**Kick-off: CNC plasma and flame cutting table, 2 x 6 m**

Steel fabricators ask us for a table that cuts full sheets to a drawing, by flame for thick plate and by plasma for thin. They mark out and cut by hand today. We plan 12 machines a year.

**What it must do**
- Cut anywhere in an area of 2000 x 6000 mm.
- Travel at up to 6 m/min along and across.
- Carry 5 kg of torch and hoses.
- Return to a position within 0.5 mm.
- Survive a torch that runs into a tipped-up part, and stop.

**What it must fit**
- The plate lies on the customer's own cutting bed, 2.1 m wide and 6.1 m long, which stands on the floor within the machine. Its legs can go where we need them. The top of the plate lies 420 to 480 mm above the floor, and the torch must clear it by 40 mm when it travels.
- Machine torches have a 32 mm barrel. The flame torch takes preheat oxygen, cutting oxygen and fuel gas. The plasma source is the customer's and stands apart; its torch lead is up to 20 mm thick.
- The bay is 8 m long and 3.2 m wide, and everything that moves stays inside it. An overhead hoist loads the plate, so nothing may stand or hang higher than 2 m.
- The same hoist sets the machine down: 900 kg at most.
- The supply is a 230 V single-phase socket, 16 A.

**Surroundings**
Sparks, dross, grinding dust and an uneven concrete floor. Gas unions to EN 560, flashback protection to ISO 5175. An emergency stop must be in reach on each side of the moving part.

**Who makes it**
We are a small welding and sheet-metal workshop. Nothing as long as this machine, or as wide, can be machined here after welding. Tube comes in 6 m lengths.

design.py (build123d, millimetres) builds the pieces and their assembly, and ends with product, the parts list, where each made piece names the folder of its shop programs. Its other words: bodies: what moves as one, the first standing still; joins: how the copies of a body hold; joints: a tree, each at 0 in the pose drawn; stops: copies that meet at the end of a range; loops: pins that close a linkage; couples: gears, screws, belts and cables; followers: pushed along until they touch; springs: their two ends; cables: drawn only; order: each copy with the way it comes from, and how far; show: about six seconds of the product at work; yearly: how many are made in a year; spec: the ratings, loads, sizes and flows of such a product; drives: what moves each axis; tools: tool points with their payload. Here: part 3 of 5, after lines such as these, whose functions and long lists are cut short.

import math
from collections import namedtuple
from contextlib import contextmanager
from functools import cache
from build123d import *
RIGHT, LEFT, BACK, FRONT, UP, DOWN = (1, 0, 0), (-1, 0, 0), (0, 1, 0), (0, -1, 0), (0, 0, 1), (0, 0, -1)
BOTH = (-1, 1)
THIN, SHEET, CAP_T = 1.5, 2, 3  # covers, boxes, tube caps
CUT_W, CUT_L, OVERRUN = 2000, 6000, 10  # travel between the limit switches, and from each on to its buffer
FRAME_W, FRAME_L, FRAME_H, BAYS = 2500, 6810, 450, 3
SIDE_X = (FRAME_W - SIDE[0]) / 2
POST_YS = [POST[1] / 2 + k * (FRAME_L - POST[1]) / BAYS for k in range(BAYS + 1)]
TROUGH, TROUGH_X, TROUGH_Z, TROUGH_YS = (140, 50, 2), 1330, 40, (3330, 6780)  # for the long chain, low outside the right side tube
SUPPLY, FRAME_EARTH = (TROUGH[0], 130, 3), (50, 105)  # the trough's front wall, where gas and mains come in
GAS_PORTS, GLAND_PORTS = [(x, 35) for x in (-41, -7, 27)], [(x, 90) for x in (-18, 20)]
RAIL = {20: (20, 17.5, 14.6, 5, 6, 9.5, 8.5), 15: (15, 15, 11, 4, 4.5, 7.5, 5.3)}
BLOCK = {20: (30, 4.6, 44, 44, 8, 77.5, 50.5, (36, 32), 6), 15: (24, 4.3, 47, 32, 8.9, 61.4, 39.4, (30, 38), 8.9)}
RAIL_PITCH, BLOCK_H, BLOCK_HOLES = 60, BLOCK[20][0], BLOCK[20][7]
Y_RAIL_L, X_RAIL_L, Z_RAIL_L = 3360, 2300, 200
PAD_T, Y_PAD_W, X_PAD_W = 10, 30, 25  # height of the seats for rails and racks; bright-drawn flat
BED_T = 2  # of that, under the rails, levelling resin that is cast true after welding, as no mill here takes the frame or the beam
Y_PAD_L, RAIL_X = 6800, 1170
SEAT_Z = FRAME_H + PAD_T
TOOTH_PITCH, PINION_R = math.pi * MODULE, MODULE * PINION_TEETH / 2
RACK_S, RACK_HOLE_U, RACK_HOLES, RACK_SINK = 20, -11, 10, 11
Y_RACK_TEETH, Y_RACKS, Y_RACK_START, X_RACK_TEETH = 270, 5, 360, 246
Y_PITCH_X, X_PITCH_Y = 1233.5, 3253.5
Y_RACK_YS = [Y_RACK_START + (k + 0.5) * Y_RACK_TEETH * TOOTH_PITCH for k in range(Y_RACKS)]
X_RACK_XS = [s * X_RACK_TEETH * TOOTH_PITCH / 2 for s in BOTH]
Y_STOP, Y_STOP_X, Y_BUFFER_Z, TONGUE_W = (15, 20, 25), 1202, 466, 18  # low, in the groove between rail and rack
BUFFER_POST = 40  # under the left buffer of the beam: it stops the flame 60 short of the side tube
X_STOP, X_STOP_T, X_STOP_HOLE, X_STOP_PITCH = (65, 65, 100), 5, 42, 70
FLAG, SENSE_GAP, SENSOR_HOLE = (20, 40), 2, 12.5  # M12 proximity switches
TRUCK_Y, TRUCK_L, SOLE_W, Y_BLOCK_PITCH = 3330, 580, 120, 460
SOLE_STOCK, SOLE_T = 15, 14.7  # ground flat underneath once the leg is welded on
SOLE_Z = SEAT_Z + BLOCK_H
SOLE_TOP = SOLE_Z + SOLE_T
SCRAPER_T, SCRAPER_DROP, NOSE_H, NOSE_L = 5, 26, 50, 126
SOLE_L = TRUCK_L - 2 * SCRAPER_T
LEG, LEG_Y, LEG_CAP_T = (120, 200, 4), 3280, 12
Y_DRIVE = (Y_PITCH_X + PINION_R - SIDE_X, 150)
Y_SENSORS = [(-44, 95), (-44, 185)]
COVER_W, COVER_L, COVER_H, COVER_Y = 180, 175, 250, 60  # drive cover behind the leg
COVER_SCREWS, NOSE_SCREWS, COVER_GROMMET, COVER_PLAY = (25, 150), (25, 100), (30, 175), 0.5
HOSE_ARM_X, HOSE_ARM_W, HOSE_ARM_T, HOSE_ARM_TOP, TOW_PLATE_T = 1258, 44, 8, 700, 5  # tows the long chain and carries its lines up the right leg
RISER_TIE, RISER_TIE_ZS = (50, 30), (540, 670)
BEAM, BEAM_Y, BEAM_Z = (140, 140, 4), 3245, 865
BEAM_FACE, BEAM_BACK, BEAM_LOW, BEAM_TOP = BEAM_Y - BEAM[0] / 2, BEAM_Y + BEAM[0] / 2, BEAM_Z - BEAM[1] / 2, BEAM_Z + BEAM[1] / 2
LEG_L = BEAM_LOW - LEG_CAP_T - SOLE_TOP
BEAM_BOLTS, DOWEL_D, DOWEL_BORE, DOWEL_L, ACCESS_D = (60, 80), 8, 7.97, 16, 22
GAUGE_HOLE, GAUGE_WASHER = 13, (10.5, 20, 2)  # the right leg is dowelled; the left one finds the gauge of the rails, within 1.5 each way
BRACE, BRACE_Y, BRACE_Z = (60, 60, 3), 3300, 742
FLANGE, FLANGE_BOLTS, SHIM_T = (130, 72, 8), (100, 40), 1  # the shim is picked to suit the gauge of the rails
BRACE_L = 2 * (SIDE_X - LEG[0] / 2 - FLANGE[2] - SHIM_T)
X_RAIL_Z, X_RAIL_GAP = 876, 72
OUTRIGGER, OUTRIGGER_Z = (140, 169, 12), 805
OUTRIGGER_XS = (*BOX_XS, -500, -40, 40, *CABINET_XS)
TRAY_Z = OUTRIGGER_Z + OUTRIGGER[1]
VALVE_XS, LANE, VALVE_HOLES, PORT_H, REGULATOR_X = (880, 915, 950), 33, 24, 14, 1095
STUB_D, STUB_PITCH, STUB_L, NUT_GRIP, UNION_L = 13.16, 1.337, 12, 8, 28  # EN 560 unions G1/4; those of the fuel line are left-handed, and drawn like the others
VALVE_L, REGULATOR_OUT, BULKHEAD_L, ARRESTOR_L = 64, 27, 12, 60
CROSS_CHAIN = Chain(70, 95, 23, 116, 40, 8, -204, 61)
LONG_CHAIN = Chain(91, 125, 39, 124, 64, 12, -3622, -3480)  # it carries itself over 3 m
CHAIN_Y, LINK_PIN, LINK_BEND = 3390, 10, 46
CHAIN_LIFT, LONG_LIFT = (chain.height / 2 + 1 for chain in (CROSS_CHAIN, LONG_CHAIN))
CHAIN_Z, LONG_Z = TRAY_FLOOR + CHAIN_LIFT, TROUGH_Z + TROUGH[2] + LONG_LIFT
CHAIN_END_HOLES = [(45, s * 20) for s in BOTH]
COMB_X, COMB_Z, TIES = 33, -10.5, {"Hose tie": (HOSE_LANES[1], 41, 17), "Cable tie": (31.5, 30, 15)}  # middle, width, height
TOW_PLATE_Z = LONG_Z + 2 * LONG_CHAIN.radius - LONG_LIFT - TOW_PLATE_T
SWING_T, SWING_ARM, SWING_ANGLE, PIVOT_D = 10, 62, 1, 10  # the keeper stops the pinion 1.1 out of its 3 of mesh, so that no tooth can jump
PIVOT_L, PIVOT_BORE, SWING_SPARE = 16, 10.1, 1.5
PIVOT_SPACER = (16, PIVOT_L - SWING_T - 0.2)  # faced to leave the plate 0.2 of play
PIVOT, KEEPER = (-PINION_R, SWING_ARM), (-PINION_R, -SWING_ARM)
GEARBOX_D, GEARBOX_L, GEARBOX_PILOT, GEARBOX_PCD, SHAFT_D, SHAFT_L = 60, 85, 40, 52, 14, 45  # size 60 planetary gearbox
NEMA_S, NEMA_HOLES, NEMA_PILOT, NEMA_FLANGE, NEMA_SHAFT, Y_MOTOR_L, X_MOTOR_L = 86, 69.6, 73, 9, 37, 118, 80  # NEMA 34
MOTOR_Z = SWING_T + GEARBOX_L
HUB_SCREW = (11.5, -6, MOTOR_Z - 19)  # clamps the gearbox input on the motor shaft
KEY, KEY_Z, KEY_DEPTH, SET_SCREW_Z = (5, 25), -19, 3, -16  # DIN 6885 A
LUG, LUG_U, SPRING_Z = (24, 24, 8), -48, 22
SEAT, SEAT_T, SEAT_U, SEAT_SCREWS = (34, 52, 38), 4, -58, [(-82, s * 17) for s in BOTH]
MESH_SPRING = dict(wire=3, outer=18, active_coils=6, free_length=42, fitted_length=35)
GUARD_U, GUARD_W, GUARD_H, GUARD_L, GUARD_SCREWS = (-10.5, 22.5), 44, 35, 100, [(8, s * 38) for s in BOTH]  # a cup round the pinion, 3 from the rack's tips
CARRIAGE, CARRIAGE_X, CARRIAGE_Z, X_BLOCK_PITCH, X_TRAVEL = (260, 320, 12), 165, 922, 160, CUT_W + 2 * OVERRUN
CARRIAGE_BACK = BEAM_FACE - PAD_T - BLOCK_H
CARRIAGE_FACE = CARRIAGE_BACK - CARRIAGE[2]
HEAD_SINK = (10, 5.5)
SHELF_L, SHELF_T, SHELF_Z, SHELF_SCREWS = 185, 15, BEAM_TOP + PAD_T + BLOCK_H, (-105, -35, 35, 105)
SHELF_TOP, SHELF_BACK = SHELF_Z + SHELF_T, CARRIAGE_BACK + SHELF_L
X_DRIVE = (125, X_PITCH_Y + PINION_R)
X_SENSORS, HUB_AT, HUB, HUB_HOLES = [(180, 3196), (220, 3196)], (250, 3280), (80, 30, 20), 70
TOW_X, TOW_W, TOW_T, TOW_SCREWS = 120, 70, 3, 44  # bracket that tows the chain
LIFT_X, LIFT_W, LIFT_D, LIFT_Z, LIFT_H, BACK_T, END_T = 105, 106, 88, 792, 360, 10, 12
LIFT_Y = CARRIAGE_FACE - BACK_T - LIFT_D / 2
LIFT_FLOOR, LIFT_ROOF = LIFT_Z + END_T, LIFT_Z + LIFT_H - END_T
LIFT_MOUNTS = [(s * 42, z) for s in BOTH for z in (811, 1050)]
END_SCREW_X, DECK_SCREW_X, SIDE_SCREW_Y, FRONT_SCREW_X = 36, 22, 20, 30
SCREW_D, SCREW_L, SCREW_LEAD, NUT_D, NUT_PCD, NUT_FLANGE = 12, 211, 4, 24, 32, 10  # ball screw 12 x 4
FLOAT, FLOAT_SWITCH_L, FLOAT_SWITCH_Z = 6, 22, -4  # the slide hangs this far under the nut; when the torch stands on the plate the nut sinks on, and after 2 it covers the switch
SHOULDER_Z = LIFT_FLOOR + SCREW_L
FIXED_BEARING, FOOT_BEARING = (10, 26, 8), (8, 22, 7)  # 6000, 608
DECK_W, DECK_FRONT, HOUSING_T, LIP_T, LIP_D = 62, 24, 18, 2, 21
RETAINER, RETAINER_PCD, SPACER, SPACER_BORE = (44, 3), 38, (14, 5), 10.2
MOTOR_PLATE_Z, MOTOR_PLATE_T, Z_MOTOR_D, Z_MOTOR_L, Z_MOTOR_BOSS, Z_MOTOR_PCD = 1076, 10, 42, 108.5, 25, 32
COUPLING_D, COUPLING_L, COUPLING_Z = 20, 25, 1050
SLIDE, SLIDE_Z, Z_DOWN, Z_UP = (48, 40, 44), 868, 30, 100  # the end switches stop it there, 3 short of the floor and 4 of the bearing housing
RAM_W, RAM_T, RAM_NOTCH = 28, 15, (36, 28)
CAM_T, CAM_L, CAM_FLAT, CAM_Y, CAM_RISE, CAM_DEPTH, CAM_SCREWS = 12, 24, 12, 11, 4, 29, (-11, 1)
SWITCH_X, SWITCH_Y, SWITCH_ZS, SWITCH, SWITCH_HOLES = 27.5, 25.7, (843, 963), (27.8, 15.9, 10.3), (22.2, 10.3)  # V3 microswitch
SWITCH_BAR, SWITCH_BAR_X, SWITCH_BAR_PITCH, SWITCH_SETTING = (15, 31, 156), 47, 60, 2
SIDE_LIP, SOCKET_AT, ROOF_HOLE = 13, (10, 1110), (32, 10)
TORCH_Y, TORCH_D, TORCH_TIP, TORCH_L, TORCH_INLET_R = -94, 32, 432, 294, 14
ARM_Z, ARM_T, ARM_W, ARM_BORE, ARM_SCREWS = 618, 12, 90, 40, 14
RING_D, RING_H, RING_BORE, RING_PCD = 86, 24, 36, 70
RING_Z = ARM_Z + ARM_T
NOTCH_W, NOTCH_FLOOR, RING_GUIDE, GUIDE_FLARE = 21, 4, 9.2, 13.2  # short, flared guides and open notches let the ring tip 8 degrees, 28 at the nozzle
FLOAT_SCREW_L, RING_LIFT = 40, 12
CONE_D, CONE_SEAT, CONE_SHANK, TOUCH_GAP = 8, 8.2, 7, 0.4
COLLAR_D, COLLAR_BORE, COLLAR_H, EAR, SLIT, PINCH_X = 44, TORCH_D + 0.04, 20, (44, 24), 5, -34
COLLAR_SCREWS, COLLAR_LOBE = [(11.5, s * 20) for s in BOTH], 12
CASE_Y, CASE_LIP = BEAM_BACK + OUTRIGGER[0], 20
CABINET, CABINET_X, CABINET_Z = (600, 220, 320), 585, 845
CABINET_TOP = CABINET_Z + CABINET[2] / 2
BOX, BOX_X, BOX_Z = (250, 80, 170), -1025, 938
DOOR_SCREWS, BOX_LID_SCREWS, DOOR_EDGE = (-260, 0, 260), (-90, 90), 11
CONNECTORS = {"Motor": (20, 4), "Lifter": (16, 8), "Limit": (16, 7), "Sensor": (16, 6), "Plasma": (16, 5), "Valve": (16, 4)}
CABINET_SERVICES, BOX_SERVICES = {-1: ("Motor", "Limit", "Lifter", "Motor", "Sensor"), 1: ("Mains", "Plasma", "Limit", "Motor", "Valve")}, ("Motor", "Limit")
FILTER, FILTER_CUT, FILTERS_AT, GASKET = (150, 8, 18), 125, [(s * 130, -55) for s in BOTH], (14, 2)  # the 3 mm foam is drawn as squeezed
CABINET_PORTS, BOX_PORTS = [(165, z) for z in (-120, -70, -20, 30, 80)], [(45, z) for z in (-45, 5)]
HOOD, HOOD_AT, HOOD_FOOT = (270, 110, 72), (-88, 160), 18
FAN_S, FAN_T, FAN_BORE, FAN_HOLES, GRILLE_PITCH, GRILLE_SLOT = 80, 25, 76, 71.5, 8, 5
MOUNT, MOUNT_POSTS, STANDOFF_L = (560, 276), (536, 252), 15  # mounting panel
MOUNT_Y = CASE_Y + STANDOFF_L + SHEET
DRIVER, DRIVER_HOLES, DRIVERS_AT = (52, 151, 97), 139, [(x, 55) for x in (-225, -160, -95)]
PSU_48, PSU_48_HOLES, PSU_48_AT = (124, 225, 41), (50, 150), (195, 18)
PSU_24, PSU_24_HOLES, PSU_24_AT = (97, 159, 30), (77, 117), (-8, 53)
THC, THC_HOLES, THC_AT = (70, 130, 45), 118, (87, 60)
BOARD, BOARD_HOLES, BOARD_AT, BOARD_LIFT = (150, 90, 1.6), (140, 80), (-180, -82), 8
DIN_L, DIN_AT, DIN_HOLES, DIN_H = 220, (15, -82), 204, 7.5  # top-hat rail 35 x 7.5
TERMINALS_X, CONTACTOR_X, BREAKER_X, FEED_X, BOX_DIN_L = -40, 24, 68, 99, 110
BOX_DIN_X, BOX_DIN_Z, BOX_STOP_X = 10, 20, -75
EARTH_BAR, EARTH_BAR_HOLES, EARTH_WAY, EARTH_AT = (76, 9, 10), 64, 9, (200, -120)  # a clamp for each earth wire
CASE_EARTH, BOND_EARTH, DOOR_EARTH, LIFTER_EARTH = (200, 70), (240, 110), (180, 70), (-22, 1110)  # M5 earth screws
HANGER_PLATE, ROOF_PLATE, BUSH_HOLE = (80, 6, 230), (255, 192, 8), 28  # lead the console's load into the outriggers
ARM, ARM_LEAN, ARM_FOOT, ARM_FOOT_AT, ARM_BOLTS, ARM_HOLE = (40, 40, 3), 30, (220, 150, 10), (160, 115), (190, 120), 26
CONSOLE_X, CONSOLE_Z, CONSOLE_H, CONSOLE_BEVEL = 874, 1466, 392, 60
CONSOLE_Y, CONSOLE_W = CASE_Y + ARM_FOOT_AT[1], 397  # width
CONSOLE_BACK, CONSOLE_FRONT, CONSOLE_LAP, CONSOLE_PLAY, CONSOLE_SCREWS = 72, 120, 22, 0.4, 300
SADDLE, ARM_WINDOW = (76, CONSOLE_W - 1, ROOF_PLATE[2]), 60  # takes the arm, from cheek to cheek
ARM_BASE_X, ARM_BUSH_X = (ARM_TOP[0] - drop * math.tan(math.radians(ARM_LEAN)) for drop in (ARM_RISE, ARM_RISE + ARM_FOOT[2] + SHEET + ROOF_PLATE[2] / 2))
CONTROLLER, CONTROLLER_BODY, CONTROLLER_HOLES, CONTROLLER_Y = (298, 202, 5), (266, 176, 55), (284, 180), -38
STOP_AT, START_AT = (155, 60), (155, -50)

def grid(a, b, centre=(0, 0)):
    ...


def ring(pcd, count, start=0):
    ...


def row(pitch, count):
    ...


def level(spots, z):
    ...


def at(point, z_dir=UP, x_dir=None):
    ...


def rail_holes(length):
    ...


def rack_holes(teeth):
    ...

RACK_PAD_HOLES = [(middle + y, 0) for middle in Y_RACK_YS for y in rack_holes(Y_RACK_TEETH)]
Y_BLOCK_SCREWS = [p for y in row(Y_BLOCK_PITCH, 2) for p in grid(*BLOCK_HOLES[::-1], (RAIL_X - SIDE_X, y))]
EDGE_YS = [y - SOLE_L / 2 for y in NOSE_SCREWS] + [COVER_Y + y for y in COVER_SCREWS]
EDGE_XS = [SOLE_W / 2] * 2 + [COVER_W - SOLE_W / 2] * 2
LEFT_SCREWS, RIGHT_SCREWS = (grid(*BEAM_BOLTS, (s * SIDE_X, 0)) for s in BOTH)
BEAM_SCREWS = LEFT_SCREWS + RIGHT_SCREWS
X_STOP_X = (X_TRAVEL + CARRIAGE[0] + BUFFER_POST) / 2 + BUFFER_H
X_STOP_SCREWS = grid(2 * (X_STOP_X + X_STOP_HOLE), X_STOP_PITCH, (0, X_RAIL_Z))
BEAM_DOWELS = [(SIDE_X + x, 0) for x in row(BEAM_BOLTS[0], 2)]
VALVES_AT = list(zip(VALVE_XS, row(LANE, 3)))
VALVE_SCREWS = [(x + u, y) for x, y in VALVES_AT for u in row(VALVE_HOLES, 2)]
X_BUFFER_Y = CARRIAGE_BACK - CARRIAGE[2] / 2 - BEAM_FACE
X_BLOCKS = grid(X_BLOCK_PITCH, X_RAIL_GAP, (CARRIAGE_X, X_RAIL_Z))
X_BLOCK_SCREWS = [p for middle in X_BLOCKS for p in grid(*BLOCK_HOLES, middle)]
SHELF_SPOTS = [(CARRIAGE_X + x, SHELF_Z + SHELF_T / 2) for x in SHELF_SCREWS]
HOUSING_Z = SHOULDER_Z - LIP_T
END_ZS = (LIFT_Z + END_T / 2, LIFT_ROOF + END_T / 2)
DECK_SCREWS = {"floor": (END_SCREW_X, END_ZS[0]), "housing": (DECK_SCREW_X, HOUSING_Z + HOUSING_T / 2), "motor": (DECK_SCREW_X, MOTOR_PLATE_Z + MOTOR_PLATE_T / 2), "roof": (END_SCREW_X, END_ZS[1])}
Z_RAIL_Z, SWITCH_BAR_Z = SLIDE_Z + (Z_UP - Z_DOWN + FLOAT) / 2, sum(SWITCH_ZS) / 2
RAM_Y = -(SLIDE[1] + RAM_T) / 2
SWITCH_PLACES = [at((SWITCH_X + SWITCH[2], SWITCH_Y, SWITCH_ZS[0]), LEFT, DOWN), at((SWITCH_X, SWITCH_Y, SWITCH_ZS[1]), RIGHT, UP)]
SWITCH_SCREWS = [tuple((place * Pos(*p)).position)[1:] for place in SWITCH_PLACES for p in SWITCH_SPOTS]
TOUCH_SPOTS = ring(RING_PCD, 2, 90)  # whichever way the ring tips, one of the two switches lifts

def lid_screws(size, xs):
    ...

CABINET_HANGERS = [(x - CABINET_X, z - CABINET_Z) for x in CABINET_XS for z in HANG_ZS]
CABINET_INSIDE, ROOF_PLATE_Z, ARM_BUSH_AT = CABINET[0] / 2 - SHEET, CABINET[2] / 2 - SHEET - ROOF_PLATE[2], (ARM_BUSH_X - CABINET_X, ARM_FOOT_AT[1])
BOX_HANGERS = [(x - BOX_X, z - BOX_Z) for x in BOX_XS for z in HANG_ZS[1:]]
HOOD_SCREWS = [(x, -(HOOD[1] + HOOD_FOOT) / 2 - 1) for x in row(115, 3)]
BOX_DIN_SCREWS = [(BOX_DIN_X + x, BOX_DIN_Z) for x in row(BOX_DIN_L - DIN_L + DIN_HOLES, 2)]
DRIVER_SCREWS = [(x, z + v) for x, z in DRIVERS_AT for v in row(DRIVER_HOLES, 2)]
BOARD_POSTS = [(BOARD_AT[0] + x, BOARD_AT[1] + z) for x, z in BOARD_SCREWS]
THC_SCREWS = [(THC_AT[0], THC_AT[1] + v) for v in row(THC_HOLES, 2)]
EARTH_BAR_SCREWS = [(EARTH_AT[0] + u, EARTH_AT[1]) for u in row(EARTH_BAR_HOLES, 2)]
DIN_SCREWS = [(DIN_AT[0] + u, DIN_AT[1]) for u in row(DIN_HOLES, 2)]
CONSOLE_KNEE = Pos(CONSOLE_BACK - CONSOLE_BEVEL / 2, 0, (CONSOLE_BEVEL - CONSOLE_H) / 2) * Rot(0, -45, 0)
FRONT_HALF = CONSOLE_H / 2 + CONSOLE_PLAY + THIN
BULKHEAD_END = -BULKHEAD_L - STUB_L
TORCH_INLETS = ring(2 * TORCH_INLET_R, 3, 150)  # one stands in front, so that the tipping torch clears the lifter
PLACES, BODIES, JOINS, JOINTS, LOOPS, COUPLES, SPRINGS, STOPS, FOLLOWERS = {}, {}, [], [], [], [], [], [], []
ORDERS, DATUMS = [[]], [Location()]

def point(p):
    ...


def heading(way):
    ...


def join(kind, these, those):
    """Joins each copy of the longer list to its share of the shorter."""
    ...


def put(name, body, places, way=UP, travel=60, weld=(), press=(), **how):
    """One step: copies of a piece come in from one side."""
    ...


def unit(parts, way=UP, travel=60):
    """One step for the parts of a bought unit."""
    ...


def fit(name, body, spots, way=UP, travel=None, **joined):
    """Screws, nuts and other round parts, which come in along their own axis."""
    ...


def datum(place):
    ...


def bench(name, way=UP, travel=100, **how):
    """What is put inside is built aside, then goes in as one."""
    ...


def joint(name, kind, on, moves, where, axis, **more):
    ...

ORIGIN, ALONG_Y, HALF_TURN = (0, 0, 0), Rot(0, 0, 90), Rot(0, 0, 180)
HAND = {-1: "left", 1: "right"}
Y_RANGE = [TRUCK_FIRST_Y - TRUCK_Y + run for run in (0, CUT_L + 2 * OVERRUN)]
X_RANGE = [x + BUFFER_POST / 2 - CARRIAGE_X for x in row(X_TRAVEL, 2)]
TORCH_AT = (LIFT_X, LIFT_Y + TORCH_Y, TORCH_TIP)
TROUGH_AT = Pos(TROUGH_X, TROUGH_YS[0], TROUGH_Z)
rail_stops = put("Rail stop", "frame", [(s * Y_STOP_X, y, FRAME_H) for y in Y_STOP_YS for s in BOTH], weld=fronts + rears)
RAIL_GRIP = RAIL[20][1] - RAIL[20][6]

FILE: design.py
long_racks = [put("Long rack", "frame", [at((s * Y_PITCH_X, y, SEAT_Z), UP, (s, 0, 0)) for s in BOTH]) for y in Y_RACK_YS]
fit("Cap screw M5x16", "frame", [(s * (Y_PITCH_X + RACK_HOLE_U), y, SEAT_Z + RACK_S - RACK_SINK) for s in BOTH for y, _ in RACK_PAD_HOLES])
for k in BOTH:
    put("Guide block", "bridge", [Pos(s * RAIL_X, TRUCK_Y + k * Y_BLOCK_PITCH / 2, SEAT_Z) * ALONG_Y for s in BOTH], (0, k, 0), FRAME_L / 2)


def pinion_guard(name, body):
    with bench(f"{name} guard", DOWN):
        put("Guard cheek", body, [(GUARD_U[1], 0, 0)], RIGHT, weld=put("Pinion guard", body, [ORIGIN]))
    fit("Button screw M5x10", body, level(GUARD_SCREWS, -THIN), DOWN)


# Trucks, MIG welded
leg_caps = []
for s in BOTH:
    with datum(Pos(s * SIDE_X, TRUCK_Y, SOLE_Z)):
        with bench(f"{HAND[s]} truck"):
            sole = put("Sole", "bridge", [ORIGIN if s > 0 else at((0, 0, SOLE_T), DOWN, LEFT)])
            leg = put(f"{HAND[s].title()} leg", "bridge", [(0, LEG_Y - TRUCK_Y, SOLE_T)], weld=sole)
            put("Brace nut plate", "bridge", [at((s * (LEG[2] - LEG[0] / 2), BRACE_Y - TRUCK_Y, BRACE_Z - SOLE_Z), (s, 0, 0))], travel=100, weld=leg)
            leg_caps += put("Leg cap", "bridge", [(0, LEG_Y - TRUCK_Y, SOLE_T + LEG_L)], weld=leg)
            put("Scraper", "bridge", [at((0, y, 0), UP, (s, 0, 0)) for y in row(TRUCK_L - SCRAPER_T, 2)], weld=sole)
            for k, end, stop in zip(BOTH, Y_RANGE, rail_stops[s > 0::2]):
                x, z = s * (Y_STOP_X - SIDE_X), Y_BUFFER_Z - SOLE_Z
                STOPS.append({"joint": "Y", "at": end, "between": [*fit("Buffer", "bridge", [(x, k * TRUCK_L / 2, z)], (0, k, 0)), stop]})
                fit("Nut M6", "bridge", [(x, k * SOLE_L / 2, z)], (0, -k, 0))
            if s > 0:
                with datum(Pos(-SIDE_X, LEG_Y - TRUCK_Y, -SOLE_Z)):
                    arm = put("Hose arm", "bridge", [ORIGIN], RIGHT, weld=sole + leg)
                    put("Tow plate", "bridge", [(TROUGH_X, HOSE_ARM_T, TOW_PLATE_Z)], BACK, weld=arm)
            with datum(at((s * Y_DRIVE[0], Y_DRIVE[1], 0), UP, (s, 0, 0))):
                pinion_guard(HAND[s], "bridge")
            fit("Limit switch", "bridge", [(s * x, y, SENSE_GAP - BLOCK_H) for x, y in Y_SENSORS], travel=60)
            for z, way in ((SOLE_T, UP), (0, DOWN)):
                fit("Switch nut", "bridge", [(s * x, y, z) for x, y in Y_SENSORS], way, 35)
        fit("Cap screw M5x20", "bridge", [(s * x, y, SOLE_T) for x, y in Y_BLOCK_SCREWS])
with datum(Pos(0, BRACE_Y, BRACE_Z)):
    with bench("brace", travel=120):
        brace = put("Brace", "bridge", [ORIGIN])
        for s in BOTH:
            fit("Brace flange", "bridge", [(s * BRACE_L / 2, 0, 0)], (s, 0, 0), weld=brace)
    for s in BOTH:
        put("Brace shim", "bridge", [at((s * (BRACE_L / 2 + FLANGE[2]), 0, 0), (s, 0, 0))], travel=120)
        fit("Cap screw M8x25", "bridge", [(s * BRACE_L / 2, y, z) for y, z in grid(*FLANGE_BOLTS)], (-s, 0, 0))

# Beam, MIG welded, dowelled on the right leg and bolted on both; the left screws are tightened after a run along the rails
fit("Dowel", "bridge", [(x, BEAM_Y, BEAM_LOW - DOWEL_L + 6) for x, _ in BEAM_DOWELS], press=leg_caps[1:])
X_RAIL_ZS = [X_RAIL_Z + z for z in row(X_RAIL_GAP, 2)]
with bench("beam"):
    beam = put("Beam", "bridge", [(0, BEAM_Y, BEAM_Z)])
    for s in BOTH:
        put("Stop nut plate", "bridge", [at((s * (X_STOP_X + X_STOP_HOLE), BEAM_FACE + BEAM[2], X_RAIL_Z), BACK)], (s, 0, 0), weld=beam)
        fit("Beam cap", "bridge", [(s * (FRAME_W / 2 - CAP_T), BEAM_Y, BEAM_Z)], (s, 0, 0), weld=beam)
    pads = fit("Cross rail pad", "bridge", [(0, BEAM_FACE, z) for z in X_RAIL_ZS], FRONT, weld=beam)
    put("Cross rack pad", "bridge", [(0, X_PITCH_Y + RACK_HOLE_U, BEAM_TOP)], weld=beam)
    put("Beam flag", "bridge", [Pos(x + end + k * (FLAG[1] / 2 - OVERRUN), y, BEAM_TOP) * ALONG_Y for (x, y), end, k in zip(X_SENSORS, X_RANGE, BOTH)], weld=beam)
    put("Outrigger", "bridge", [(x, BEAM_BACK, OUTRIGGER_Z) for x in OUTRIGGER_XS], BACK, weld=beam)
    join("glue", fit("Cross rail bed", "bridge", [(0, BEAM_FACE - PAD_T + BED_T, z) for z in X_RAIL_ZS], FRONT, in_place="poured"), pads)  # both in one pour, with the beam on its back
with datum(Pos(0, BEAM_Y, BEAM_LOW + BEAM[2])):
    fit("Washer M10", "bridge", level(LEFT_SCREWS, 0), travel=170)
    fit("Cap screw M10x16", "bridge", level(LEFT_SCREWS, GAUGE_WASHER[2]) + level(RIGHT_SCREWS, 0), travel=170)
join("snap", fit("Hole plug", "bridge", [(x, BEAM_Y + y, BEAM_TOP) for x, y in BEAM_SCREWS]), beam)
fit("Cross rail", "bridge", [(0, BEAM_FACE - PAD_T, z) for z in X_RAIL_ZS], FRONT)
fit("Cap screw M5x18", "bridge", [(x, BEAM_FACE - PAD_T - RAIL_GRIP, z) for z in X_RAIL_ZS for x in rail_holes(X_RAIL_L)], FRONT)
cross_racks = [put("Cross rack", "bridge", [Pos(x, X_PITCH_Y, BEAM_TOP + PAD_T) * ALONG_Y])[0] for x in X_RACK_XS]
fit("Cap screw M5x16", "bridge", [(x + u, X_PITCH_Y + RACK_HOLE_U, BEAM_TOP + PAD_T + RACK_S - RACK_SINK) for x in X_RACK_XS for u in rack_holes(X_RACK_TEETH)])
put("Guide block", "carriage", [at((x, BEAM_FACE - PAD_T, z), FRONT) for x, z in X_BLOCKS], RIGHT, FRAME_W / 2)
put("Carriage stop", "bridge", [at((s * X_STOP_X, BEAM_FACE, X_RAIL_Z), (0, 0, s), (s, 0, 0)) for s in BOTH], FRONT)
fit("Cap screw M8x20", "bridge", [(x, BEAM_FACE - X_STOP_T, z) for x, z in X_STOP_SCREWS], FRONT)
fit("Buffer post", "bridge", [(-X_STOP_X, BEAM_FACE + X_BUFFER_Y, X_RAIL_Z)], RIGHT)
for s, end, x in zip(BOTH, X_RANGE, (BUFFER_POST - X_STOP_X, X_STOP_X)):
    buffer = fit("Buffer", "bridge", [(x, BEAM_FACE + X_BUFFER_Y, X_RAIL_Z)], (-s, 0, 0))
    fit("Nut M6", "bridge", [(s * (X_STOP_X + X_STOP_T), BEAM_FACE + X_BUFFER_Y, X_RAIL_Z)], (s, 0, 0))
    STOPS.append({"joint": "X", "at": end, "between": ["Carriage plate-1", *buffer]})

# Carriage
with bench("carriage", path=[[0, -2, 0], [0, 0, 220]]):
    put("Carriage plate", "carriage", [at((CARRIAGE_X, CARRIAGE_BACK, CARRIAGE_Z), FRONT)])
    put("Shelf", "carriage", [(CARRIAGE_X, CARRIAGE_BACK, SHELF_Z)], BACK)
    fit("Cap screw M5x20", "carriage", [(x, CARRIAGE_FACE + HEAD_SINK[1], z) for x, z in SHELF_SPOTS], FRONT)
    with datum(Pos(*X_DRIVE, SHELF_Z) * ALONG_Y):
        pinion_guard("cross", "carriage")
    fit("Limit switch", "carriage", level(X_SENSORS, BEAM_TOP + PAD_T + SENSE_GAP), travel=60)
    for z, way in ((SHELF_TOP, UP), (SHELF_Z, DOWN)):
        fit("Switch nut", "carriage", level(X_SENSORS, z), way, 35)
    put("Sensor hub", "carriage", level([HUB_AT], SHELF_TOP))
    fit("Cap screw M4x30", "carriage", [(HUB_AT[0] + x, HUB_AT[1], SHELF_TOP + HUB[2]) for x in row(HUB_HOLES, 2)])
fit("Cap screw M5x12", "carriage", [(x, CARRIAGE_FACE + HEAD_SINK[1], z) for x, z in X_BLOCK_SCREWS], FRONT)


def swinging_drive(name, carrier, axis, sense, motor, rack, rack_end):
    """Stepper, 5:1 gearbox and pinion on a plate that a spring pulls into the rack."""
    swing, pinion, rotor = (f"{name} {part}" for part in ("swing", "pinion", "rotor"))
    gap = (DATUMS[-1].inverse() * Pos(*rack_end)).position.Y % TOOTH_PITCH
    meshed = Rot(0, 0, -math.degrees(gap / PINION_R))
    with bench(f"{name} drive"):
        plate = put("Swing plate", swing, [ORIGIN])
        put("Swing lug", swing, [(LUG_U, 0, SWING_T)], weld=plate)
        _, carrier_shaft, sun = unit([("Gearbox housing", swing, ORIGIN), ("Gearbox carrier", pinion, meshed), ("Gearbox sun", rotor, ORIGIN)])
        fit("Sunk screw M5x20", swing, level(ring(GEARBOX_PCD, 4, 45), 0), DOWN)
        _, shaft = unit([(f"{motor} motor", swing, (0, 0, MOTOR_Z)), (f"{motor} motor rotor", rotor, (0, 0, MOTOR_Z))])
        fit("Cap screw M6x20", swing, level(grid(NEMA_HOLES, NEMA_HOLES), MOTOR_Z + NEMA_FLANGE), travel=140)
        fit("Cap screw M4x16", rotor, [HUB_SCREW], FRONT, 50)
        join("clamp", [sun], [shaft])
        with datum(meshed):
            put("Key", pinion, [ORIGIN], RIGHT, 10)
            gear = put("Pinion", pinion, [ORIGIN], DOWN)
            fit("Set screw M5x5", pinion, [(SHAFT_D / 2 - KEY_DEPTH + KEY[0] + 5, 0, SET_SCREW_Z)], RIGHT)
    fit("Pivot spacer", carrier, level([PIVOT, KEEPER], PIVOT_L - PIVOT_SPACER[1]))
    fit("Pivot screw", carrier, level([PIVOT, KEEPER], 0), travel=40)
    put("Spring seat", carrier, [ORIGIN])
    fit("Cap screw M5x16", carrier, level(SEAT_SCREWS, SEAT_T))
    end = SEAT_U - SEAT_T - MESH_SPRING["fitted_length"]
    spring = put("Mesh spring", carrier, [at((end, 0, SPRING_Z), RIGHT)])
    put("Spring washer", swing, [at((end, 0, SPRING_Z), LEFT)])
    put("Nut M6", swing, [at((LUG_U, 0, SPRING_Z), LEFT)])  # locks the tension screw
    fit("Cap screw M6x60", swing, [(end - 1.6, 0, SPRING_Z)], LEFT, 120)
    SPRINGS.append({"copy": spring[0], "from": [carrier, point((SEAT_U - SEAT_T, 0, SPRING_Z))], "to": [swing, point((end, 0, SPRING_Z))]})
    joint(swing, "hinge", carrier, swing, (*PIVOT, SWING_T / 2), UP, range=[0, SWING_ANGLE])
    joint(pinion, "hinge", swing, pinion, (0, 0, SWING_T), UP)
    joint(rotor, "hinge", swing, rotor, (0, 0, MOTOR_Z), UP)
    STOPS.append({"joint": swing, "at": 0, "between": [gear[0], rack]})  # the spring takes up the backlash that is drawn
    COUPLES.append({"follows": pinion, "drive": axis, "ratio": sense * math.degrees(1 / PINION_R), "between": [gear[0], rack]})
    COUPLES.append({"follows": rotor, "drive": pinion, "ratio": 5, "between": [sun, carrier_shaft], "unit": True})


for s, rack in zip(BOTH, long_racks[Y_RACKS // 2]):
    with datum(at((s * (SIDE_X + Y_DRIVE[0]), TRUCK_Y + Y_DRIVE[1], SOLE_TOP), UP, (s, 0, 0))):
        swinging_drive(HAND[s], "bridge", "Y", s, "Bridge", rack, (0, Y_RACK_START, 0))
with datum(Pos(*X_DRIVE, SHELF_TOP) * ALONG_Y):
    swinging_drive("cross", "carriage", "X", -1, "Carriage", cross_racks[1], ORIGIN)

# Nose covers and the fixed walls round the drives
for s in BOTH:
    with datum(Pos(s * SIDE_X, TRUCK_Y, SOLE_Z)):
        put("Nose cover", "bridge", [(0, -SOLE_L / 2, 0)])
        with datum(Pos(s * (COVER_W - SOLE_W) / 2, COVER_Y, 0)):
            side_x = s * (COVER_W + THIN) / 2
            with bench(f"{HAND[s]} drive walls", travel=COVER_H):
                wall = put("Drive inner wall", "bridge", [(-side_x, 0, 0)])
                put("Drive front wall", "bridge", [ORIGIN], FRONT, weld=wall)
                join("snap", fit("Grommet", "bridge", [(-side_x - s * THIN / 2, *COVER_GROMMET)], (-s, 0, 0)), wall)
        fit("Button screw M5x10", "bridge", [(-s * (SOLE_W / 2 + THIN), y, SOLE_T / 2) for y in EDGE_YS], (-s, 0, 0))

# Lifter
LIFT_BACK, SLIDE_TOP = LIFT_D / 2 + BACK_T, SLIDE_Z + SLIDE[2] / 2


def bearing(name, z, way):
    return unit([(f"{name} bearing outer", "carriage", (0, 0, z)), (f"{name} bearing inner", "spindle", (0, 0, z))], way)


def deck_screws(name):
    x, z = DECK_SCREWS[name]
    fit("Sunk screw M5x20", "carriage", [(s * x, LIFT_BACK, z) for s in BOTH], BACK)

with datum(Pos(LIFT_X, LIFT_Y, 0)):
    with bench("lifter", FRONT):
        put("Lifter back", "carriage", [(0, LIFT_D / 2, LIFT_Z)])
        put("Lifter rail", "carriage", [at((0, LIFT_D / 2, Z_RAIL_Z), FRONT, UP)], FRONT)
        fit("Cap screw M4x16", "carriage", [(0, LIFT_D / 2 - RAIL[15][1] + RAIL[15][6], Z_RAIL_Z + z) for z in rail_holes(Z_RAIL_L)], FRONT)
        put("Lifter block", "ram", [at((0, LIFT_D / 2, SLIDE_Z), FRONT, UP)], DOWN, 120)
        put("Lifter floor", "carriage", [(0, 0, LIFT_Z)], FRONT)
        deck_screws("floor")
        with bench("ball screw", path=[[0, 0, 14], [0, -120, 0]]):
            screw, nut = unit([("Ball screw", "spindle", (0, 0, SHOULDER_Z)), ("Ball nut", "nut", (0, 0, SLIDE_TOP + FLOAT))])
            [slide] = put("Nut block", "ram", [(0, 0, SLIDE_Z)], DOWN, 110)
            hanger, *_ = fit("Hanger screw", "ram", level(ring(NUT_PCD, 4, 45), SLIDE_TOP), travel=40)
            STOPS += [{"joint": "float", "at": 0, "between": [hanger, nut]}, {"joint": "float", "at": FLOAT, "between": [slide, nut]}]
            with datum(at((0, 0, SLIDE_Z + FLOAT_SWITCH_Z), LEFT)):
                fit("Float switch", "ram", [(0, 0, NUT_D / 2 + 1)])
                fit("Touch switch nut", "ram", [(0, 0, SLIDE[0] / 2)])
                FLOAT_LEAD = point((0, 0, NUT_D / 2 + 1 + FLOAT_SWITCH_L))
            join("press", bearing("Foot", LIFT_FLOOR - FOOT_BEARING[2], DOWN)[1:], [screw])
            cam = put("Switch cam", "ram", [(SLIDE[0] / 2, 0, SLIDE_Z)], RIGHT)
            fit("Cap screw M4x18", "ram", [(SLIDE[0] / 2 + CAM_T, y, SLIDE_Z) for y in CAM_SCREWS], RIGHT)
        put("Bearing housing", "carriage", [(0, 0, HOUSING_Z)], travel=160)
        deck_screws("housing")
        for k in range(2):
            bearing("Fixed", SHOULDER_Z + k * FIXED_BEARING[2], UP)
        with datum(Pos(0, 0, HOUSING_Z + HOUSING_T)):
            put("Bearing retainer", "carriage", [ORIGIN])
            put("Bearing spacer", "spindle", [ORIGIN])
            for k in range(2):
                put("Lock nut", "spindle", [(0, 0, SPACER[1] + 5 * k)])
            fit("Cap screw M4x12", "carriage", level(ring(RETAINER_PCD, 4, 45), RETAINER[1]))
        coupling = put("Coupling", "spindle", [(0, 0, COUPLING_Z)])
        with bench("lifter motor"), datum(Pos(0, 0, MOTOR_PLATE_Z)):
            put("Motor plate", "carriage", [ORIGIN])
            lifter_motor = unit([("Lifter motor", "carriage", (0, 0, MOTOR_PLATE_T)), ("Lifter motor shaft", "spindle", (0, 0, MOTOR_PLATE_T))])
            fit("Cap screw M4x16", "carriage", level(ring(Z_MOTOR_PCD, 4, 45), 0), DOWN)
        deck_screws("motor")
        join("clamp", coupling, [screw, lifter_motor[1]])
        roof = put("Lifter roof", "carriage", [(0, 0, LIFT_ROOF)], travel=100)
        join("snap", fit("Lead bush", "carriage", level([ROOF_HOLE], LIFT_ROOF + END_T)), roof)
        deck_screws("roof")
        put("Ram", "ram", [(0, RAM_Y, SLIDE_Z)], FRONT)
        fit("Cap screw M5x60", "ram", [(x, RAM_Y - RAM_T / 2, SLIDE_Z + z) for z, x in grid(*BLOCK[15][7])], FRONT)
        with bench("end switches", RIGHT):
            put("Switch bar", "carriage", [(0, 0, SWITCH_BAR_Z)])
            for name, place in zip(("lower lever", "upper lever"), SWITCH_PLACES):
                _, lever = unit([("End switch", "carriage", place), ("End switch lever", name, place)], LEFT)
                with datum(place):
                    joint(name, "hinge", "carriage", name, (-11.5, 8.2, SWITCH[2] / 2), DOWN, range=[0, 6.8])
                FOLLOWERS.append({"joint": name, "between": [lever, *cam], "toward": -1})
            fit("Button screw M3x16", "carriage", [(SWITCH_X, y, z) for y, z in SWITCH_SCREWS], LEFT)  # low heads, as the nut block passes them
            fit("Nut M3", "carriage", [(SWITCH_X + SWITCH[2] + THIN, y, z) for y, z in SWITCH_SCREWS], RIGHT)
        fit("Button screw M4x8", "carriage", [(SWITCH_BAR_X, LIFT_D / 2 - THIN, SWITCH_BAR_Z + z) for z in row(SWITCH_BAR_PITCH, 2)], FRONT)
    fit("Cap screw M6x20", "carriage", [(x, LIFT_D / 2, z) for x, z in LIFT_MOUNTS], FRONT, 120)
    joint("spindle", "hinge", "carriage", "spindle", (0, 0, SHOULDER_Z), UP)
    COUPLES.append({"follows": "spindle", "drive": "Z", "ratio": -360 / SCREW_LEAD, "between": [screw, nut], "unit": True})

SOCKETS, PLUGS = ({service: kind if service == "Lifter" else f"{service} {kind.lower()}" for service in CONNECTORS} for kind in ("Socket", "Plug"))


def connector(service, body, spot, way, wall):
    """A round socket in a wall; gives the ends of its wires inside and of its plug's cable outside."""
    with datum(at(spot, way)):
        fit(SOCKETS[service], body, [ORIGIN])
        fit("Motor socket nut" if service == "Motor" else "Socket nut", body, [(0, 0, -wall)], DOWN, 12)
        fit(PLUGS[service], body, [ORIGIN])
        return point((0, 0, -12)), point((0, 0, 40))


def hose_union(body, end, way, **how):
    """Screwed on the end of a stub; gives the place where its hose begins."""
    with datum(at(end, way)):
        fit("Hose union", body, [ORIGIN], **how)
        return point((0, 0, UNION_L))


def earth_screw(body, place, wall, both_sides=False, **how):
    """Ring terminals on bare metal, under a screw of their own; gives the end of each one's wire, and a point in line with it."""
    ends = []
    with datum(place):
        for side in (Location(), at((0, 0, -wall), DOWN))[:1 + both_sides]:
            with datum(side):
                put("Earth terminal", body, [ORIGIN], travel=20)
                ends.append([point((x, 0, 2.6)) for x in (22, 42)])
        fit("Button screw M5x10", body, [(0, 0, 0.8)], **how)
        fit("Nut M5", body, [(0, 0, -wall - 0.8 * both_sides)], DOWN)
    return ends


with datum(Pos(LIFT_X, LIFT_Y, 0)):
    with bench("lifter side", RIGHT):
        put("Lifter right side", "carriage", [(0, 0, LIFT_Z)])
        LIFTER_PORT = connector("Lifter", "carriage", (LIFT_W / 2 + THIN, *SOCKET_AT), RIGHT, THIN)
        [LIFTER_LUG] = earth_screw("carriage", at((LIFT_W / 2 + THIN, *LIFTER_EARTH), RIGHT, UP), THIN)
    put("Lifter left side", "carriage", [(0, 0, LIFT_Z)], LEFT)
    for s in BOTH:
        fit("Button screw M4x8", "carriage", [(s * (LIFT_W / 2 + THIN), k * SIDE_SCREW_Y, z) for k in BOTH for z in END_ZS], (s, 0, 0))
    put("Lifter front", "carriage", [(0, -LIFT_D / 2, LIFT_Z)], FRONT)
    fit("Button screw M4x8", "carriage", [(s * FRONT_SCREW_X, -LIFT_D / 2 - THIN, z) for s in BOTH for z in END_ZS], FRONT)

# Breakaway holder and torch
with datum(Pos(*TORCH_AT[:2], RING_Z)):
    with bench("holder", DOWN):
        arm = put("Holder arm", "ram", [(0, 0, -ARM_T)])
        fit("Seat cone", "ram", level(ring(RING_PCD, 3, 60), 0), press=arm)
        put("Float ring", "torch", [ORIGIN])
        notches = level(ring(RING_PCD, 3), NOTCH_FLOOR)
        fit("Float sleeve", "torch", notches, travel=30)
        for spring, (x, y, z) in zip(fit("Float spring", "ram", notches, travel=30), notches):
            SPRINGS.append({"copy": spring, "from": ["ram", point((x, y, FLOAT_SCREW_L))], "to": ["torch", point((x, y, z))]})
        fit("Float screw", "ram", level(ring(RING_PCD, 3), 0), travel=60)
        fit("Touch switch", "torch", level(TOUCH_SPOTS, TOUCH_GAP), travel=40)
        fit("Touch switch nut", "torch", level(TOUCH_SPOTS, RING_H), travel=30)
        TOUCH_LEADS = [point(p) for p in level(TOUCH_SPOTS, TOUCH_GAP + 45)]
        collar = put("Torch collar", "torch", [(0, 0, RING_H)])
        fit("Cap screw M4x30", "torch", level(COLLAR_SCREWS, RING_H + COLLAR_H))
    fit("Cap screw M6x25", "ram", [(x, RAM_Y - TORCH_Y, -ARM_T) for x in row(ARM_SCREWS, 2)], DOWN)
    join("clamp", collar, put("Torch", "torch", [(0, 0, TORCH_TIP - RING_Z)], travel=260))
    fit("Cap screw M6x25", "torch", [(PINCH_X, -EAR[1] / 2, RING_H + COLLAR_H / 2)], FRONT)
with datum(Pos(*TORCH_AT) * Pos(0, 0, TORCH_L)):
    fit("Flashback arrestor", "torch", level(TORCH_INLETS, 0))
    TORCH_HOSES = [hose_union("torch", p, UP) for p in level(TORCH_INLETS, ARRESTOR_L)]
STOPS += [{"joint": "breakaway", "at": 0, "between": ["Float ring-1", "Holder arm-1"]}, {"joint": "breakaway", "at": RING_LIFT, "between": ["Float sleeve-1", "Float screw-1"]}]

# Trays, gas valves and the bracket that tows the chain
put("Tow bracket", "carriage", [(TOW_X, SHELF_BACK, SHELF_Z)], BACK)
fit("Button screw M5x16", "carriage", [(TOW_X + x, SHELF_BACK + TOW_T, SHELF_Z + SHELF_T / 2) for x in row(TOW_SCREWS, 2)], BACK)
with datum(Pos(0, CHAIN_Y, TRAY_Z)):
    put("Chain tray", "bridge", [ORIGIN])
    with bench("valve tray", path=[[0, 0, 5], [0, 200, 0]]):
        put("Valve tray", "bridge", [ORIGIN])
        put("Gas valve", "bridge", level(VALVES_AT, SHEET))
        fit("Button screw M4x8", "bridge", level(VALVE_SCREWS, 0), DOWN)
        put("Regulator", "bridge", [(REGULATOR_X, y, SHEET) for y in row(LANE, 3)])
        fit("Bulkhead nut", "bridge", [(REGULATOR_X, y, 0) for y in row(LANE, 3)], DOWN, 40)
    fit("Button screw M5x10", "bridge", [(x, 0, SHEET) for x in OUTRIGGER_XS])
    REGULATOR_HOSES = [[hose_union("bridge", *end) for end in (((REGULATOR_X, y, SHEET + BULKHEAD_END), DOWN), ((REGULATOR_X - REGULATOR_OUT, y, SHEET + PORT_H), LEFT))] for y in row(LANE, 3)]
    VALVE_HOSES = [[hose_union("bridge", (x + s * VALVE_L / 2, y, SHEET + PORT_H), (s, 0, 0)) for s in (1, -1)] for x, y in VALVES_AT]


def bisect(rising, low, high):
    for _ in range(32):
        middle = (low + high) / 2
        low, high = (middle, high) if rising(middle) < 0 else (low, middle)
    return middle


@cache
def chain_pose(chain, travel):
    """A chain's pins (x, z) and the slope of each link, with its moving end shifted by travel."""

    def track(s, straight):
        turn = min(max(s - straight, 0) / chain.radius, math.pi)
        x = -min(s, straight) - chain.radius * math.sin(turn) + max(s - straight - math.pi * chain.radius, 0)
        return chain.fixed + x, chain.radius * (1 - math.cos(turn))

    def lay(straight):
        s, pins = 0, [track(0, straight)]
        for _ in range(chain.links):
            s += chain.pitch
            for _ in range(5):
                s += chain.pitch - math.dist(track(s, straight), pins[-1])
            pins.append(track(s, straight))
        return pins

    pins = lay(bisect(lambda straight: chain.moving + travel - lay(straight)[-1][0], 0, chain.links * chain.pitch - math.pi * chain.radius))
    return pins, [math.degrees(math.atan2(abs(b[1] - a[1]), b[0] - a[0])) for a, b in zip(pins, pins[1:])]


def chain_bends(chain, travel):
    slopes = chain_pose(chain, travel)[1]
    return [a - b for a, b in zip([180, *slopes], slopes)]


Run = namedtuple("Run", "chain links places ends")


def energy_chain(chain, title, link_name, lift, bodies, walls):
    """It comes ready linked and is laid in as one; here each link is a step"""
    links = [f"{link_name} {k + 1}" for k in range(chain.links)]
    places = [Pos(x, 0, z) * Rot(0, -slope, 0) for (x, z), slope in zip(*chain_pose(chain, 0))]
    eyes, ends = [(chain.fixed, 0, 0), (chain.moving, 0, 2 * chain.radius)], []
    for kind, body, eye, wall in zip(("fixed", "moving"), bodies, eyes, walls):
        with datum(Pos(*eye)):
            ends += put(f"{title} {kind} end", body, [ORIGIN])
            fit("Button screw M5x16", body, level(CHAIN_END_HOLES, 4 - lift), travel=60)
            fit("Nut M5", body, level(CHAIN_END_HOLES, -lift - wall), DOWN)
    for link, before, place, bend in zip(links, [bodies[0], *links], places, chain_bends(chain, 0)):
        plates = put(f"{title} link", link, [place], in_place="opened")
        if chain is CROSS_CHAIN:
            put("Chain pins", link, [place], press=plates, in_place="opened")
        joint(link, "hinge", before, link, place.position, BACK, range=[-bend, LINK_BEND - bend], limp=True)
    if chain is CROSS_CHAIN:
        put("Chain pins", bodies[1], eyes[1:], press=ends[1:], in_place="opened")
    LOOPS.append({"between": [links[-1], bodies[1]], "at": point(eyes[1]), "axis": heading(BACK)})
    for end, body, eye in zip(ends, bodies, eyes):
        for name in TIES:
            join("tie", put(name, body, [eye], in_place="tied"), [end])
    return Run(chain, links, [DATUMS[-1] * place for place in places], [(body, DATUMS[-1] * Pos(*eye)) for body, eye in zip(bodies, eyes)])


# Energy chains: along the beam, and along the frame
with datum(Pos(0, CHAIN_Y, CHAIN_Z)):
    CROSS_RUN = energy_chain(CROSS_CHAIN, "Chain", "link", CHAIN_LIFT, ("bridge", "carriage"), (SHEET, TOW_T))
with datum(at((TROUGH_X, 0, LONG_Z), UP, FRONT)):
    LONG_RUN = energy_chain(LONG_CHAIN, "Long chain", "long link", LONG_LIFT, ("frame", "bridge"), (TROUGH[2], TOW_PLATE_T))
RISER_X = HOSE_ARM_X + HOSE_ARM_W - RISER_TIE[0] / 2
join("tie", put("Riser tie", "bridge", [(RISER_X, LEG_Y + RISER_TIE[1] / 2, z) for z in RISER_TIE_ZS], in_place="tied"), ["Hose arm-1"])


def case(wrap, end, size, lid_xs):
    """A TIG-welded case with clinch nuts in its lips; gives its shell and its two ends."""
    shell = put(wrap, "bridge", [ORIGIN])
    fit("Clinch nut", "bridge", [(x, size[1] - SHEET, z) for x, z in lid_screws(size, lid_xs)], FRONT, press=shell)
    return shell, [put(end, "bridge", [(s * (size[0] - SHEET) / 2, 0, 0)], (s, 0, 0), weld=shell) for s in BOTH]


def button(name, spot, way, wall):
    with datum(at(spot, way)):
        fit(name, "bridge", [ORIGIN])
        fit("Button nut", "bridge", [(0, 0, -wall)], DOWN)
        put(f"{name} contacts", "bridge", [ORIGIN], DOWN, 20)
        return point((0, 0, -47))


def gland(body, spot, way, wall):
    with datum(at(spot, way)):
        fit("Gland", body, [ORIGIN])
        fit("Gland nut", body, [(0, 0, -wall)], DOWN)
        return point(ORIGIN)


# Junction box
with datum(Pos(BOX_X, CASE_Y, BOX_Z)):
    with bench("junction box", BACK):
        shell, _ = case("Junction box", "Junction end", BOX, BOX_LID_SCREWS)
        fit("Clinch nut", "bridge", [(x, 0, z) for x, z in BOX_DIN_SCREWS], FRONT, press=shell)
        BOX_LEFT, BOX_RIGHT = ([connector(service, "bridge", (s * BOX[0] / 2, *port), (s, 0, 0), SHEET) for service, port in zip(BOX_SERVICES, BOX_PORTS)] for s in BOTH)
    fit("Cap screw M6x12", "bridge", [(x, SHEET, z) for x, z in BOX_HANGERS], BACK, 100)
    rail = fit("Short top-hat rail", "bridge", [(BOX_DIN_X, SHEET, BOX_DIN_Z)], BACK, 100)
    fit("Button screw M4x6", "bridge", [(x, SHEET + 1, z) for x, z in BOX_DIN_SCREWS], BACK, 100)
    join("snap", fit("Box terminals", "bridge", [(BOX_DIN_X, SHEET, BOX_DIN_Z)], BACK, 100), rail)
    with bench("junction lid", BACK):
        put("Junction lid", "bridge", [(0, BOX[1], 0)])
        BOX_STOP = button("Emergency stop", (BOX_STOP_X, BOX[1] + SHEET, 0), BACK, SHEET)
    fit("Button screw M4x8", "bridge", [(x, BOX[1] + SHEET, z) for x, z in lid_screws(BOX, BOX_LID_SCREWS)], BACK)

# Cabinet
with datum(Pos(CABINET_X, CASE_Y, CABINET_Z)):
    with bench("cabinet", BACK):
        shell, ends = case("Cabinet", "Cabinet end", CABINET, DOOR_SCREWS)
        for s, end in zip(BOTH, ends):
            hanger = put("Hanger plate", "bridge", [at((0, SHEET + HANGER_PLATE[1] / 2, 0), UP, (s, 0, 0))], weld=shell + end, path=[[0, 20, 0], [0, 0, -20], [0, CABINET[1], 0]])
        roof = put("Roof plate", "bridge", [(0, 0, ROOF_PLATE_Z)], weld=shell + end + hanger, path=[[0, 0, -40], [0, CABINET[1] + 20, 0]])
        join("snap", fit("Snap bush", "bridge", level([ARM_BUSH_AT], ROOF_PLATE_Z), DOWN, path=[[0, 0, -40], [0, CABINET[1], 0]]), roof)
        CASE_LUG, CARRIAGE_LUG = earth_screw("bridge", at((*CASE_EARTH, SHEET - CABINET[2] / 2), UP, LEFT), SHEET, both_sides=True, path=[[0, 0, 40], [0, CABINET[1], 0]])
        TRUCK_LUG, BOND_LUG = earth_screw("bridge", at((*BOND_EARTH, -CABINET[2] / 2), DOWN, RIGHT), SHEET, both_sides=True)
        put("Panel standoff", "bridge", [at((x, 0, z), BACK) for x, z in grid(*MOUNT_POSTS)], FRONT, press=shell)
        fit("Clinch nut", "bridge", [(HOOD_AT[0] + x, HOOD_AT[1] + y, CABINET[2] / 2 - SHEET) for x, y in HOOD_SCREWS], DOWN, press=shell, path=[[0, 0, -40], [0, CABINET[1], 0]])
        (LEFT_MOTOR, LEFT_LIMITS, LIFTER, CROSS_MOTOR, SENSORS), (MAINS_GLAND, PLASMA, RIGHT_LIMITS, RIGHT_MOTOR, VALVES) = (
            [gland("bridge", spot, (s, 0, 0), SHEET) if service == "Mains" else connector(service, "bridge", spot, (s, 0, 0), SHEET)
             for service, spot in zip(CABINET_SERVICES[s], [(s * CABINET[0] / 2, *port) for port in CABINET_PORTS])] for s in BOTH)
    fit("Cap screw M6x20", "bridge", [(x, SHEET + HANGER_PLATE[1], z) for x, z in CABINET_HANGERS], BACK, 250)

# Console
with bench("console arm"):
    foot = put("Arm foot", "bridge", [(CABINET_X + ARM_FOOT_AT[0], CONSOLE_Y, CABINET_TOP)])
    arm = put("Console arm", "bridge", [Pos(ARM_BASE_X, CONSOLE_Y, CABINET_TOP + ARM_FOOT[2]) * Rot(0, ARM_LEAN, 0)], weld=foot)
    with bench("console back"), datum(Pos(CONSOLE_X, CONSOLE_Y, CONSOLE_Z) * HALF_TURN):
        shell = put("Console back", "bridge", [ORIGIN])
        with datum(CONSOLE_KNEE):
            saddle = put("Console saddle", "bridge", [(0, 0, THIN)], travel=150, weld=shell + arm)
        for s in BOTH:
            put("Back cheek", "bridge", [(0, s * (SADDLE[1] + THIN) / 2, 0)], (0, s, 0), weld=shell + saddle)
        for s in BOTH:
            fit("Clinch nut", "bridge", [(-CONSOLE_LAP / 2, y, s * (CONSOLE_H / 2 - THIN)) for y in row(CONSOLE_SCREWS, 2)], (0, 0, -s), press=shell)
    with datum(Pos(CONSOLE_X, CONSOLE_Y, CONSOLE_Z) * HALF_TURN * CONSOLE_KNEE):
        join("snap", fit("Snap bush", "bridge", [(0, 0, THIN + SADDLE[2])]), saddle)
with datum(Pos(CABINET_X, CASE_Y, CABINET_TOP)):
    fit("Cap screw M8x20", "bridge", level(grid(*ARM_BOLTS, ARM_FOOT_AT), ARM_FOOT[2]))
with datum(Pos(CONSOLE_X, CONSOLE_Y, CONSOLE_Z)):
    with bench("console front", RIGHT):
        shell = put("Console front", "bridge", [ORIGIN])
        for s in BOTH:
            put("Front cheek", "bridge", [(0, s * (CONSOLE_W + THIN) / 2, 0)], (0, s, 0), weld=shell)
        with datum(at((CONSOLE_FRONT, CONTROLLER_Y, 0), RIGHT)):
            fit("Clinch nut", "bridge", level(grid(*CONTROLLER_HOLES), -THIN), DOWN, press=shell)
            put("Controller", "bridge", [ORIGIN], travel=80)
            fit("Cap screw M4x12", "bridge", level(grid(*CONTROLLER_HOLES), CONTROLLER[2]))
            CONTROLLER_PORT = point((-CONTROLLER_Y - 4, -50, -CONTROLLER_BODY[2]))
        CONSOLE_STOP = button("Emergency stop", (CONSOLE_FRONT, *STOP_AT), RIGHT, THIN)
        CONSOLE_START = button("Start button", (CONSOLE_FRONT, *START_AT), RIGHT, THIN)
    for s in BOTH:
        fit("Button screw M4x8", "bridge", [(CONSOLE_LAP / 2, y, s * FRONT_HALF) for y in row(CONSOLE_SCREWS, 2)], (0, 0, s))


def on_panel(spots, high=0):
    return [(x, high, z) for x, z in spots]


def mount(name, spots, high=0):
    return put(name, "bridge", [at(p, BACK, LEFT) for p in on_panel(spots, high)], BACK, 120)


# Mounting panel, fan and door
with datum(Pos(CABINET_X, MOUNT_Y, CABINET_Z)):
    with bench("panel", BACK, 260):
        panel = put("Mounting panel", "bridge", [ORIGIN])
        put("Board standoff", "bridge", [at(p, BACK) for p in on_panel(BOARD_POSTS, -SHEET)], FRONT, press=panel)
        fit("Clinch nut", "bridge", on_panel(DRIVER_SCREWS + THC_SCREWS + DIN_SCREWS + EARTH_BAR_SCREWS, -SHEET), FRONT, press=panel)
        mount("Drive supply", [PSU_48_AT])
        fit("Button screw M4x6", "bridge", on_panel(grid(*PSU_48_HOLES, PSU_48_AT), -SHEET), FRONT)
        mount("Control supply", [PSU_24_AT])
        fit("Button screw M3x4", "bridge", on_panel(grid(*PSU_24_HOLES, PSU_24_AT), -SHEET), FRONT)
        mount("Relay board", [BOARD_AT], BOARD_LIFT - SHEET)
        fit("Button screw M3x6", "bridge", on_panel(BOARD_POSTS, BOARD_LIFT - SHEET + BOARD[2]), BACK)
        rail = mount("Top-hat rail", [DIN_AT])
        fit("Button screw M4x6", "bridge", on_panel(DIN_SCREWS, 1), BACK)
        mount("Stepper driver", DRIVERS_AT)
        mount("Height controller", [THC_AT])
        fit("Cap screw M4x12", "bridge", on_panel(DRIVER_SCREWS + THC_SCREWS, 4), BACK)
        for name, x in (("Terminal blocks", TERMINALS_X), ("Contactor", CONTACTOR_X), ("Circuit breaker", BREAKER_X), ("Mains terminals", FEED_X)):
            join("snap", mount(name, [(x, DIN_AT[1])]), rail)
        mount("Earth bar", [EARTH_AT])
        fit("Cap screw M4x16", "bridge", on_panel(EARTH_BAR_SCREWS, EARTH_BAR[2]), BACK)
    fit("Button screw M5x10", "bridge", on_panel(grid(*MOUNT_POSTS)), BACK, 100)
with datum(Pos(CABINET_X + HOOD_AT[0], CASE_Y + HOOD_AT[1], CABINET_TOP)):
    put("Fan", "bridge", [(0, 0, -SHEET - FAN_T)], path=[[0, 0, -30], [0, 140, 0]])
    fit("Cap screw M4x35", "bridge", level(grid(FAN_HOLES, FAN_HOLES), 0))
    fit("Nut M4", "bridge", level(grid(FAN_HOLES, FAN_HOLES), -SHEET - FAN_T), DOWN)
    with bench("hood"):
        shell = put("Fan hood", "bridge", [ORIGIN])
        for s in BOTH:
            put("Hood cheek", "bridge", [(s * (HOOD[0] - THIN) / 2, 0, 0)], (s, 0, 0), weld=shell)
    fit("Button screw M4x8", "bridge", level(HOOD_SCREWS, THIN))
with datum(Pos(CABINET_X, CASE_Y + CABINET[1] + GASKET[1], CABINET_Z)):
    with bench("door", BACK):
        door = put("Cabinet door", "bridge", [ORIGIN])
        join("glue", put("Door gasket", "bridge", [ORIGIN], FRONT), door)
        join("snap", fit("Air filter", "bridge", on_panel(FILTERS_AT, SHEET), BACK, 40), door)
        [DOOR_LUG] = earth_screw("bridge", at(*on_panel([DOOR_EARTH]), FRONT, LEFT), SHEET)
    fit("Button screw M4x10", "bridge", [(x, SHEET, z) for x, z in lid_screws(CABINET, DOOR_SCREWS)], BACK)

# Supply: gas and mains come in outside the frame, clear of the sparks
with datum(TROUGH_AT):
    fit("Gas inlet", "frame", on_panel(GAS_PORTS, -SUPPLY[2]), FRONT, 40)
    INTO_TROUGH = [[0, 50, 0], [0, 0, 100], [200, 0, 0]]
    fit("Bulkhead nut", "frame", on_panel(GAS_PORTS), BACK, path=INTO_TROUGH)
    INLET_HOSES = [hose_union("frame", p, BACK, path=INTO_TROUGH) for p in on_panel(GAS_PORTS, -SUPPLY[2] - BULKHEAD_END)]
    MAINS_INLET, PLASMA_INLET = (gland("frame", p, FRONT, SUPPLY[2]) for p in on_panel(GLAND_PORTS, -SUPPLY[2]))
    [FRAME_LUG] = earth_screw("frame", at(*on_panel([FRAME_EARTH]), BACK, DOWN), SUPPLY[2])
MAINS_PLUG_AT, PLASMA_PLUG_AT = (1330, 2950, 28), (1420, 2950, 9.5)
put("Mains plug", "frame", [at(MAINS_PLUG_AT, FRONT)])
put(PLUGS["Plasma"], "frame", [at(PLASMA_PLUG_AT, BACK) * Pos(0, 0, -40)])

# The three supply hoses lie coiled on the second tie as delivered, plugged in at neither end; for work they are taken out, and laid from the gas cylinders to the inlets.
# Their free ends pass under the side tube, where the truck can't run over them
COIL_AT, COIL_R = (925, POST_YS[1] + 30), 150
COUPLINGS_AT, COIL_ENDS = [(1560 - 30 * k, 2950, 10) for k in range(3)], [(1062 - 26 * k, COIL_AT[1] + 290, 8.5) for k in range(3)]
put("Hose coupling", "frame", [at(p, BACK) for p in COUPLINGS_AT])
put("Hose union", "frame", [at(p, FRONT) * Pos(0, 0, -UNION_L) for p in COIL_ENDS])

# The drive covers go on last, and come off with everything else in place
for s in BOTH:
    with datum(Pos(s * SIDE_X, TRUCK_Y, SOLE_Z)):
        with bench(f"{HAND[s]} drive cover", (s, 0, 0), COVER_W + 20), datum(Pos(s * (COVER_W - SOLE_W) / 2, COVER_Y, 0)):
            put("Drive cover side", "bridge", [(s * (COVER_W + THIN) / 2, 0, 0)], (s, 0, 0), weld=put("Drive cover", "bridge", [ORIGIN]))
        fit("Button screw M5x10", "bridge", [(s * (x + THIN), y, SOLE_T / 2) for x, y in zip(EDGE_XS, EDGE_YS)], (s, 0, 0))


# ---------------------------------------------------------------- cables and hoses

CABLES = []
BLUE, BLACK, GREY_WIRE = "#1673c4 rubber", "black rubber", "grey plastic"
PAIR, EARTH = ("red plastic", "black plastic"), "green plastic"
POWER, CONTROL, SIGNAL, BOND = 9, 7, 6, 4.2  # chain-rated: 3 or 4 x 1.5 mm2, 8 x 0.5, 6 x 0.34, and the earth wire of 4 mm2


def on(body, *spots):
    return [(body, Vector(*p)) for p in spots]
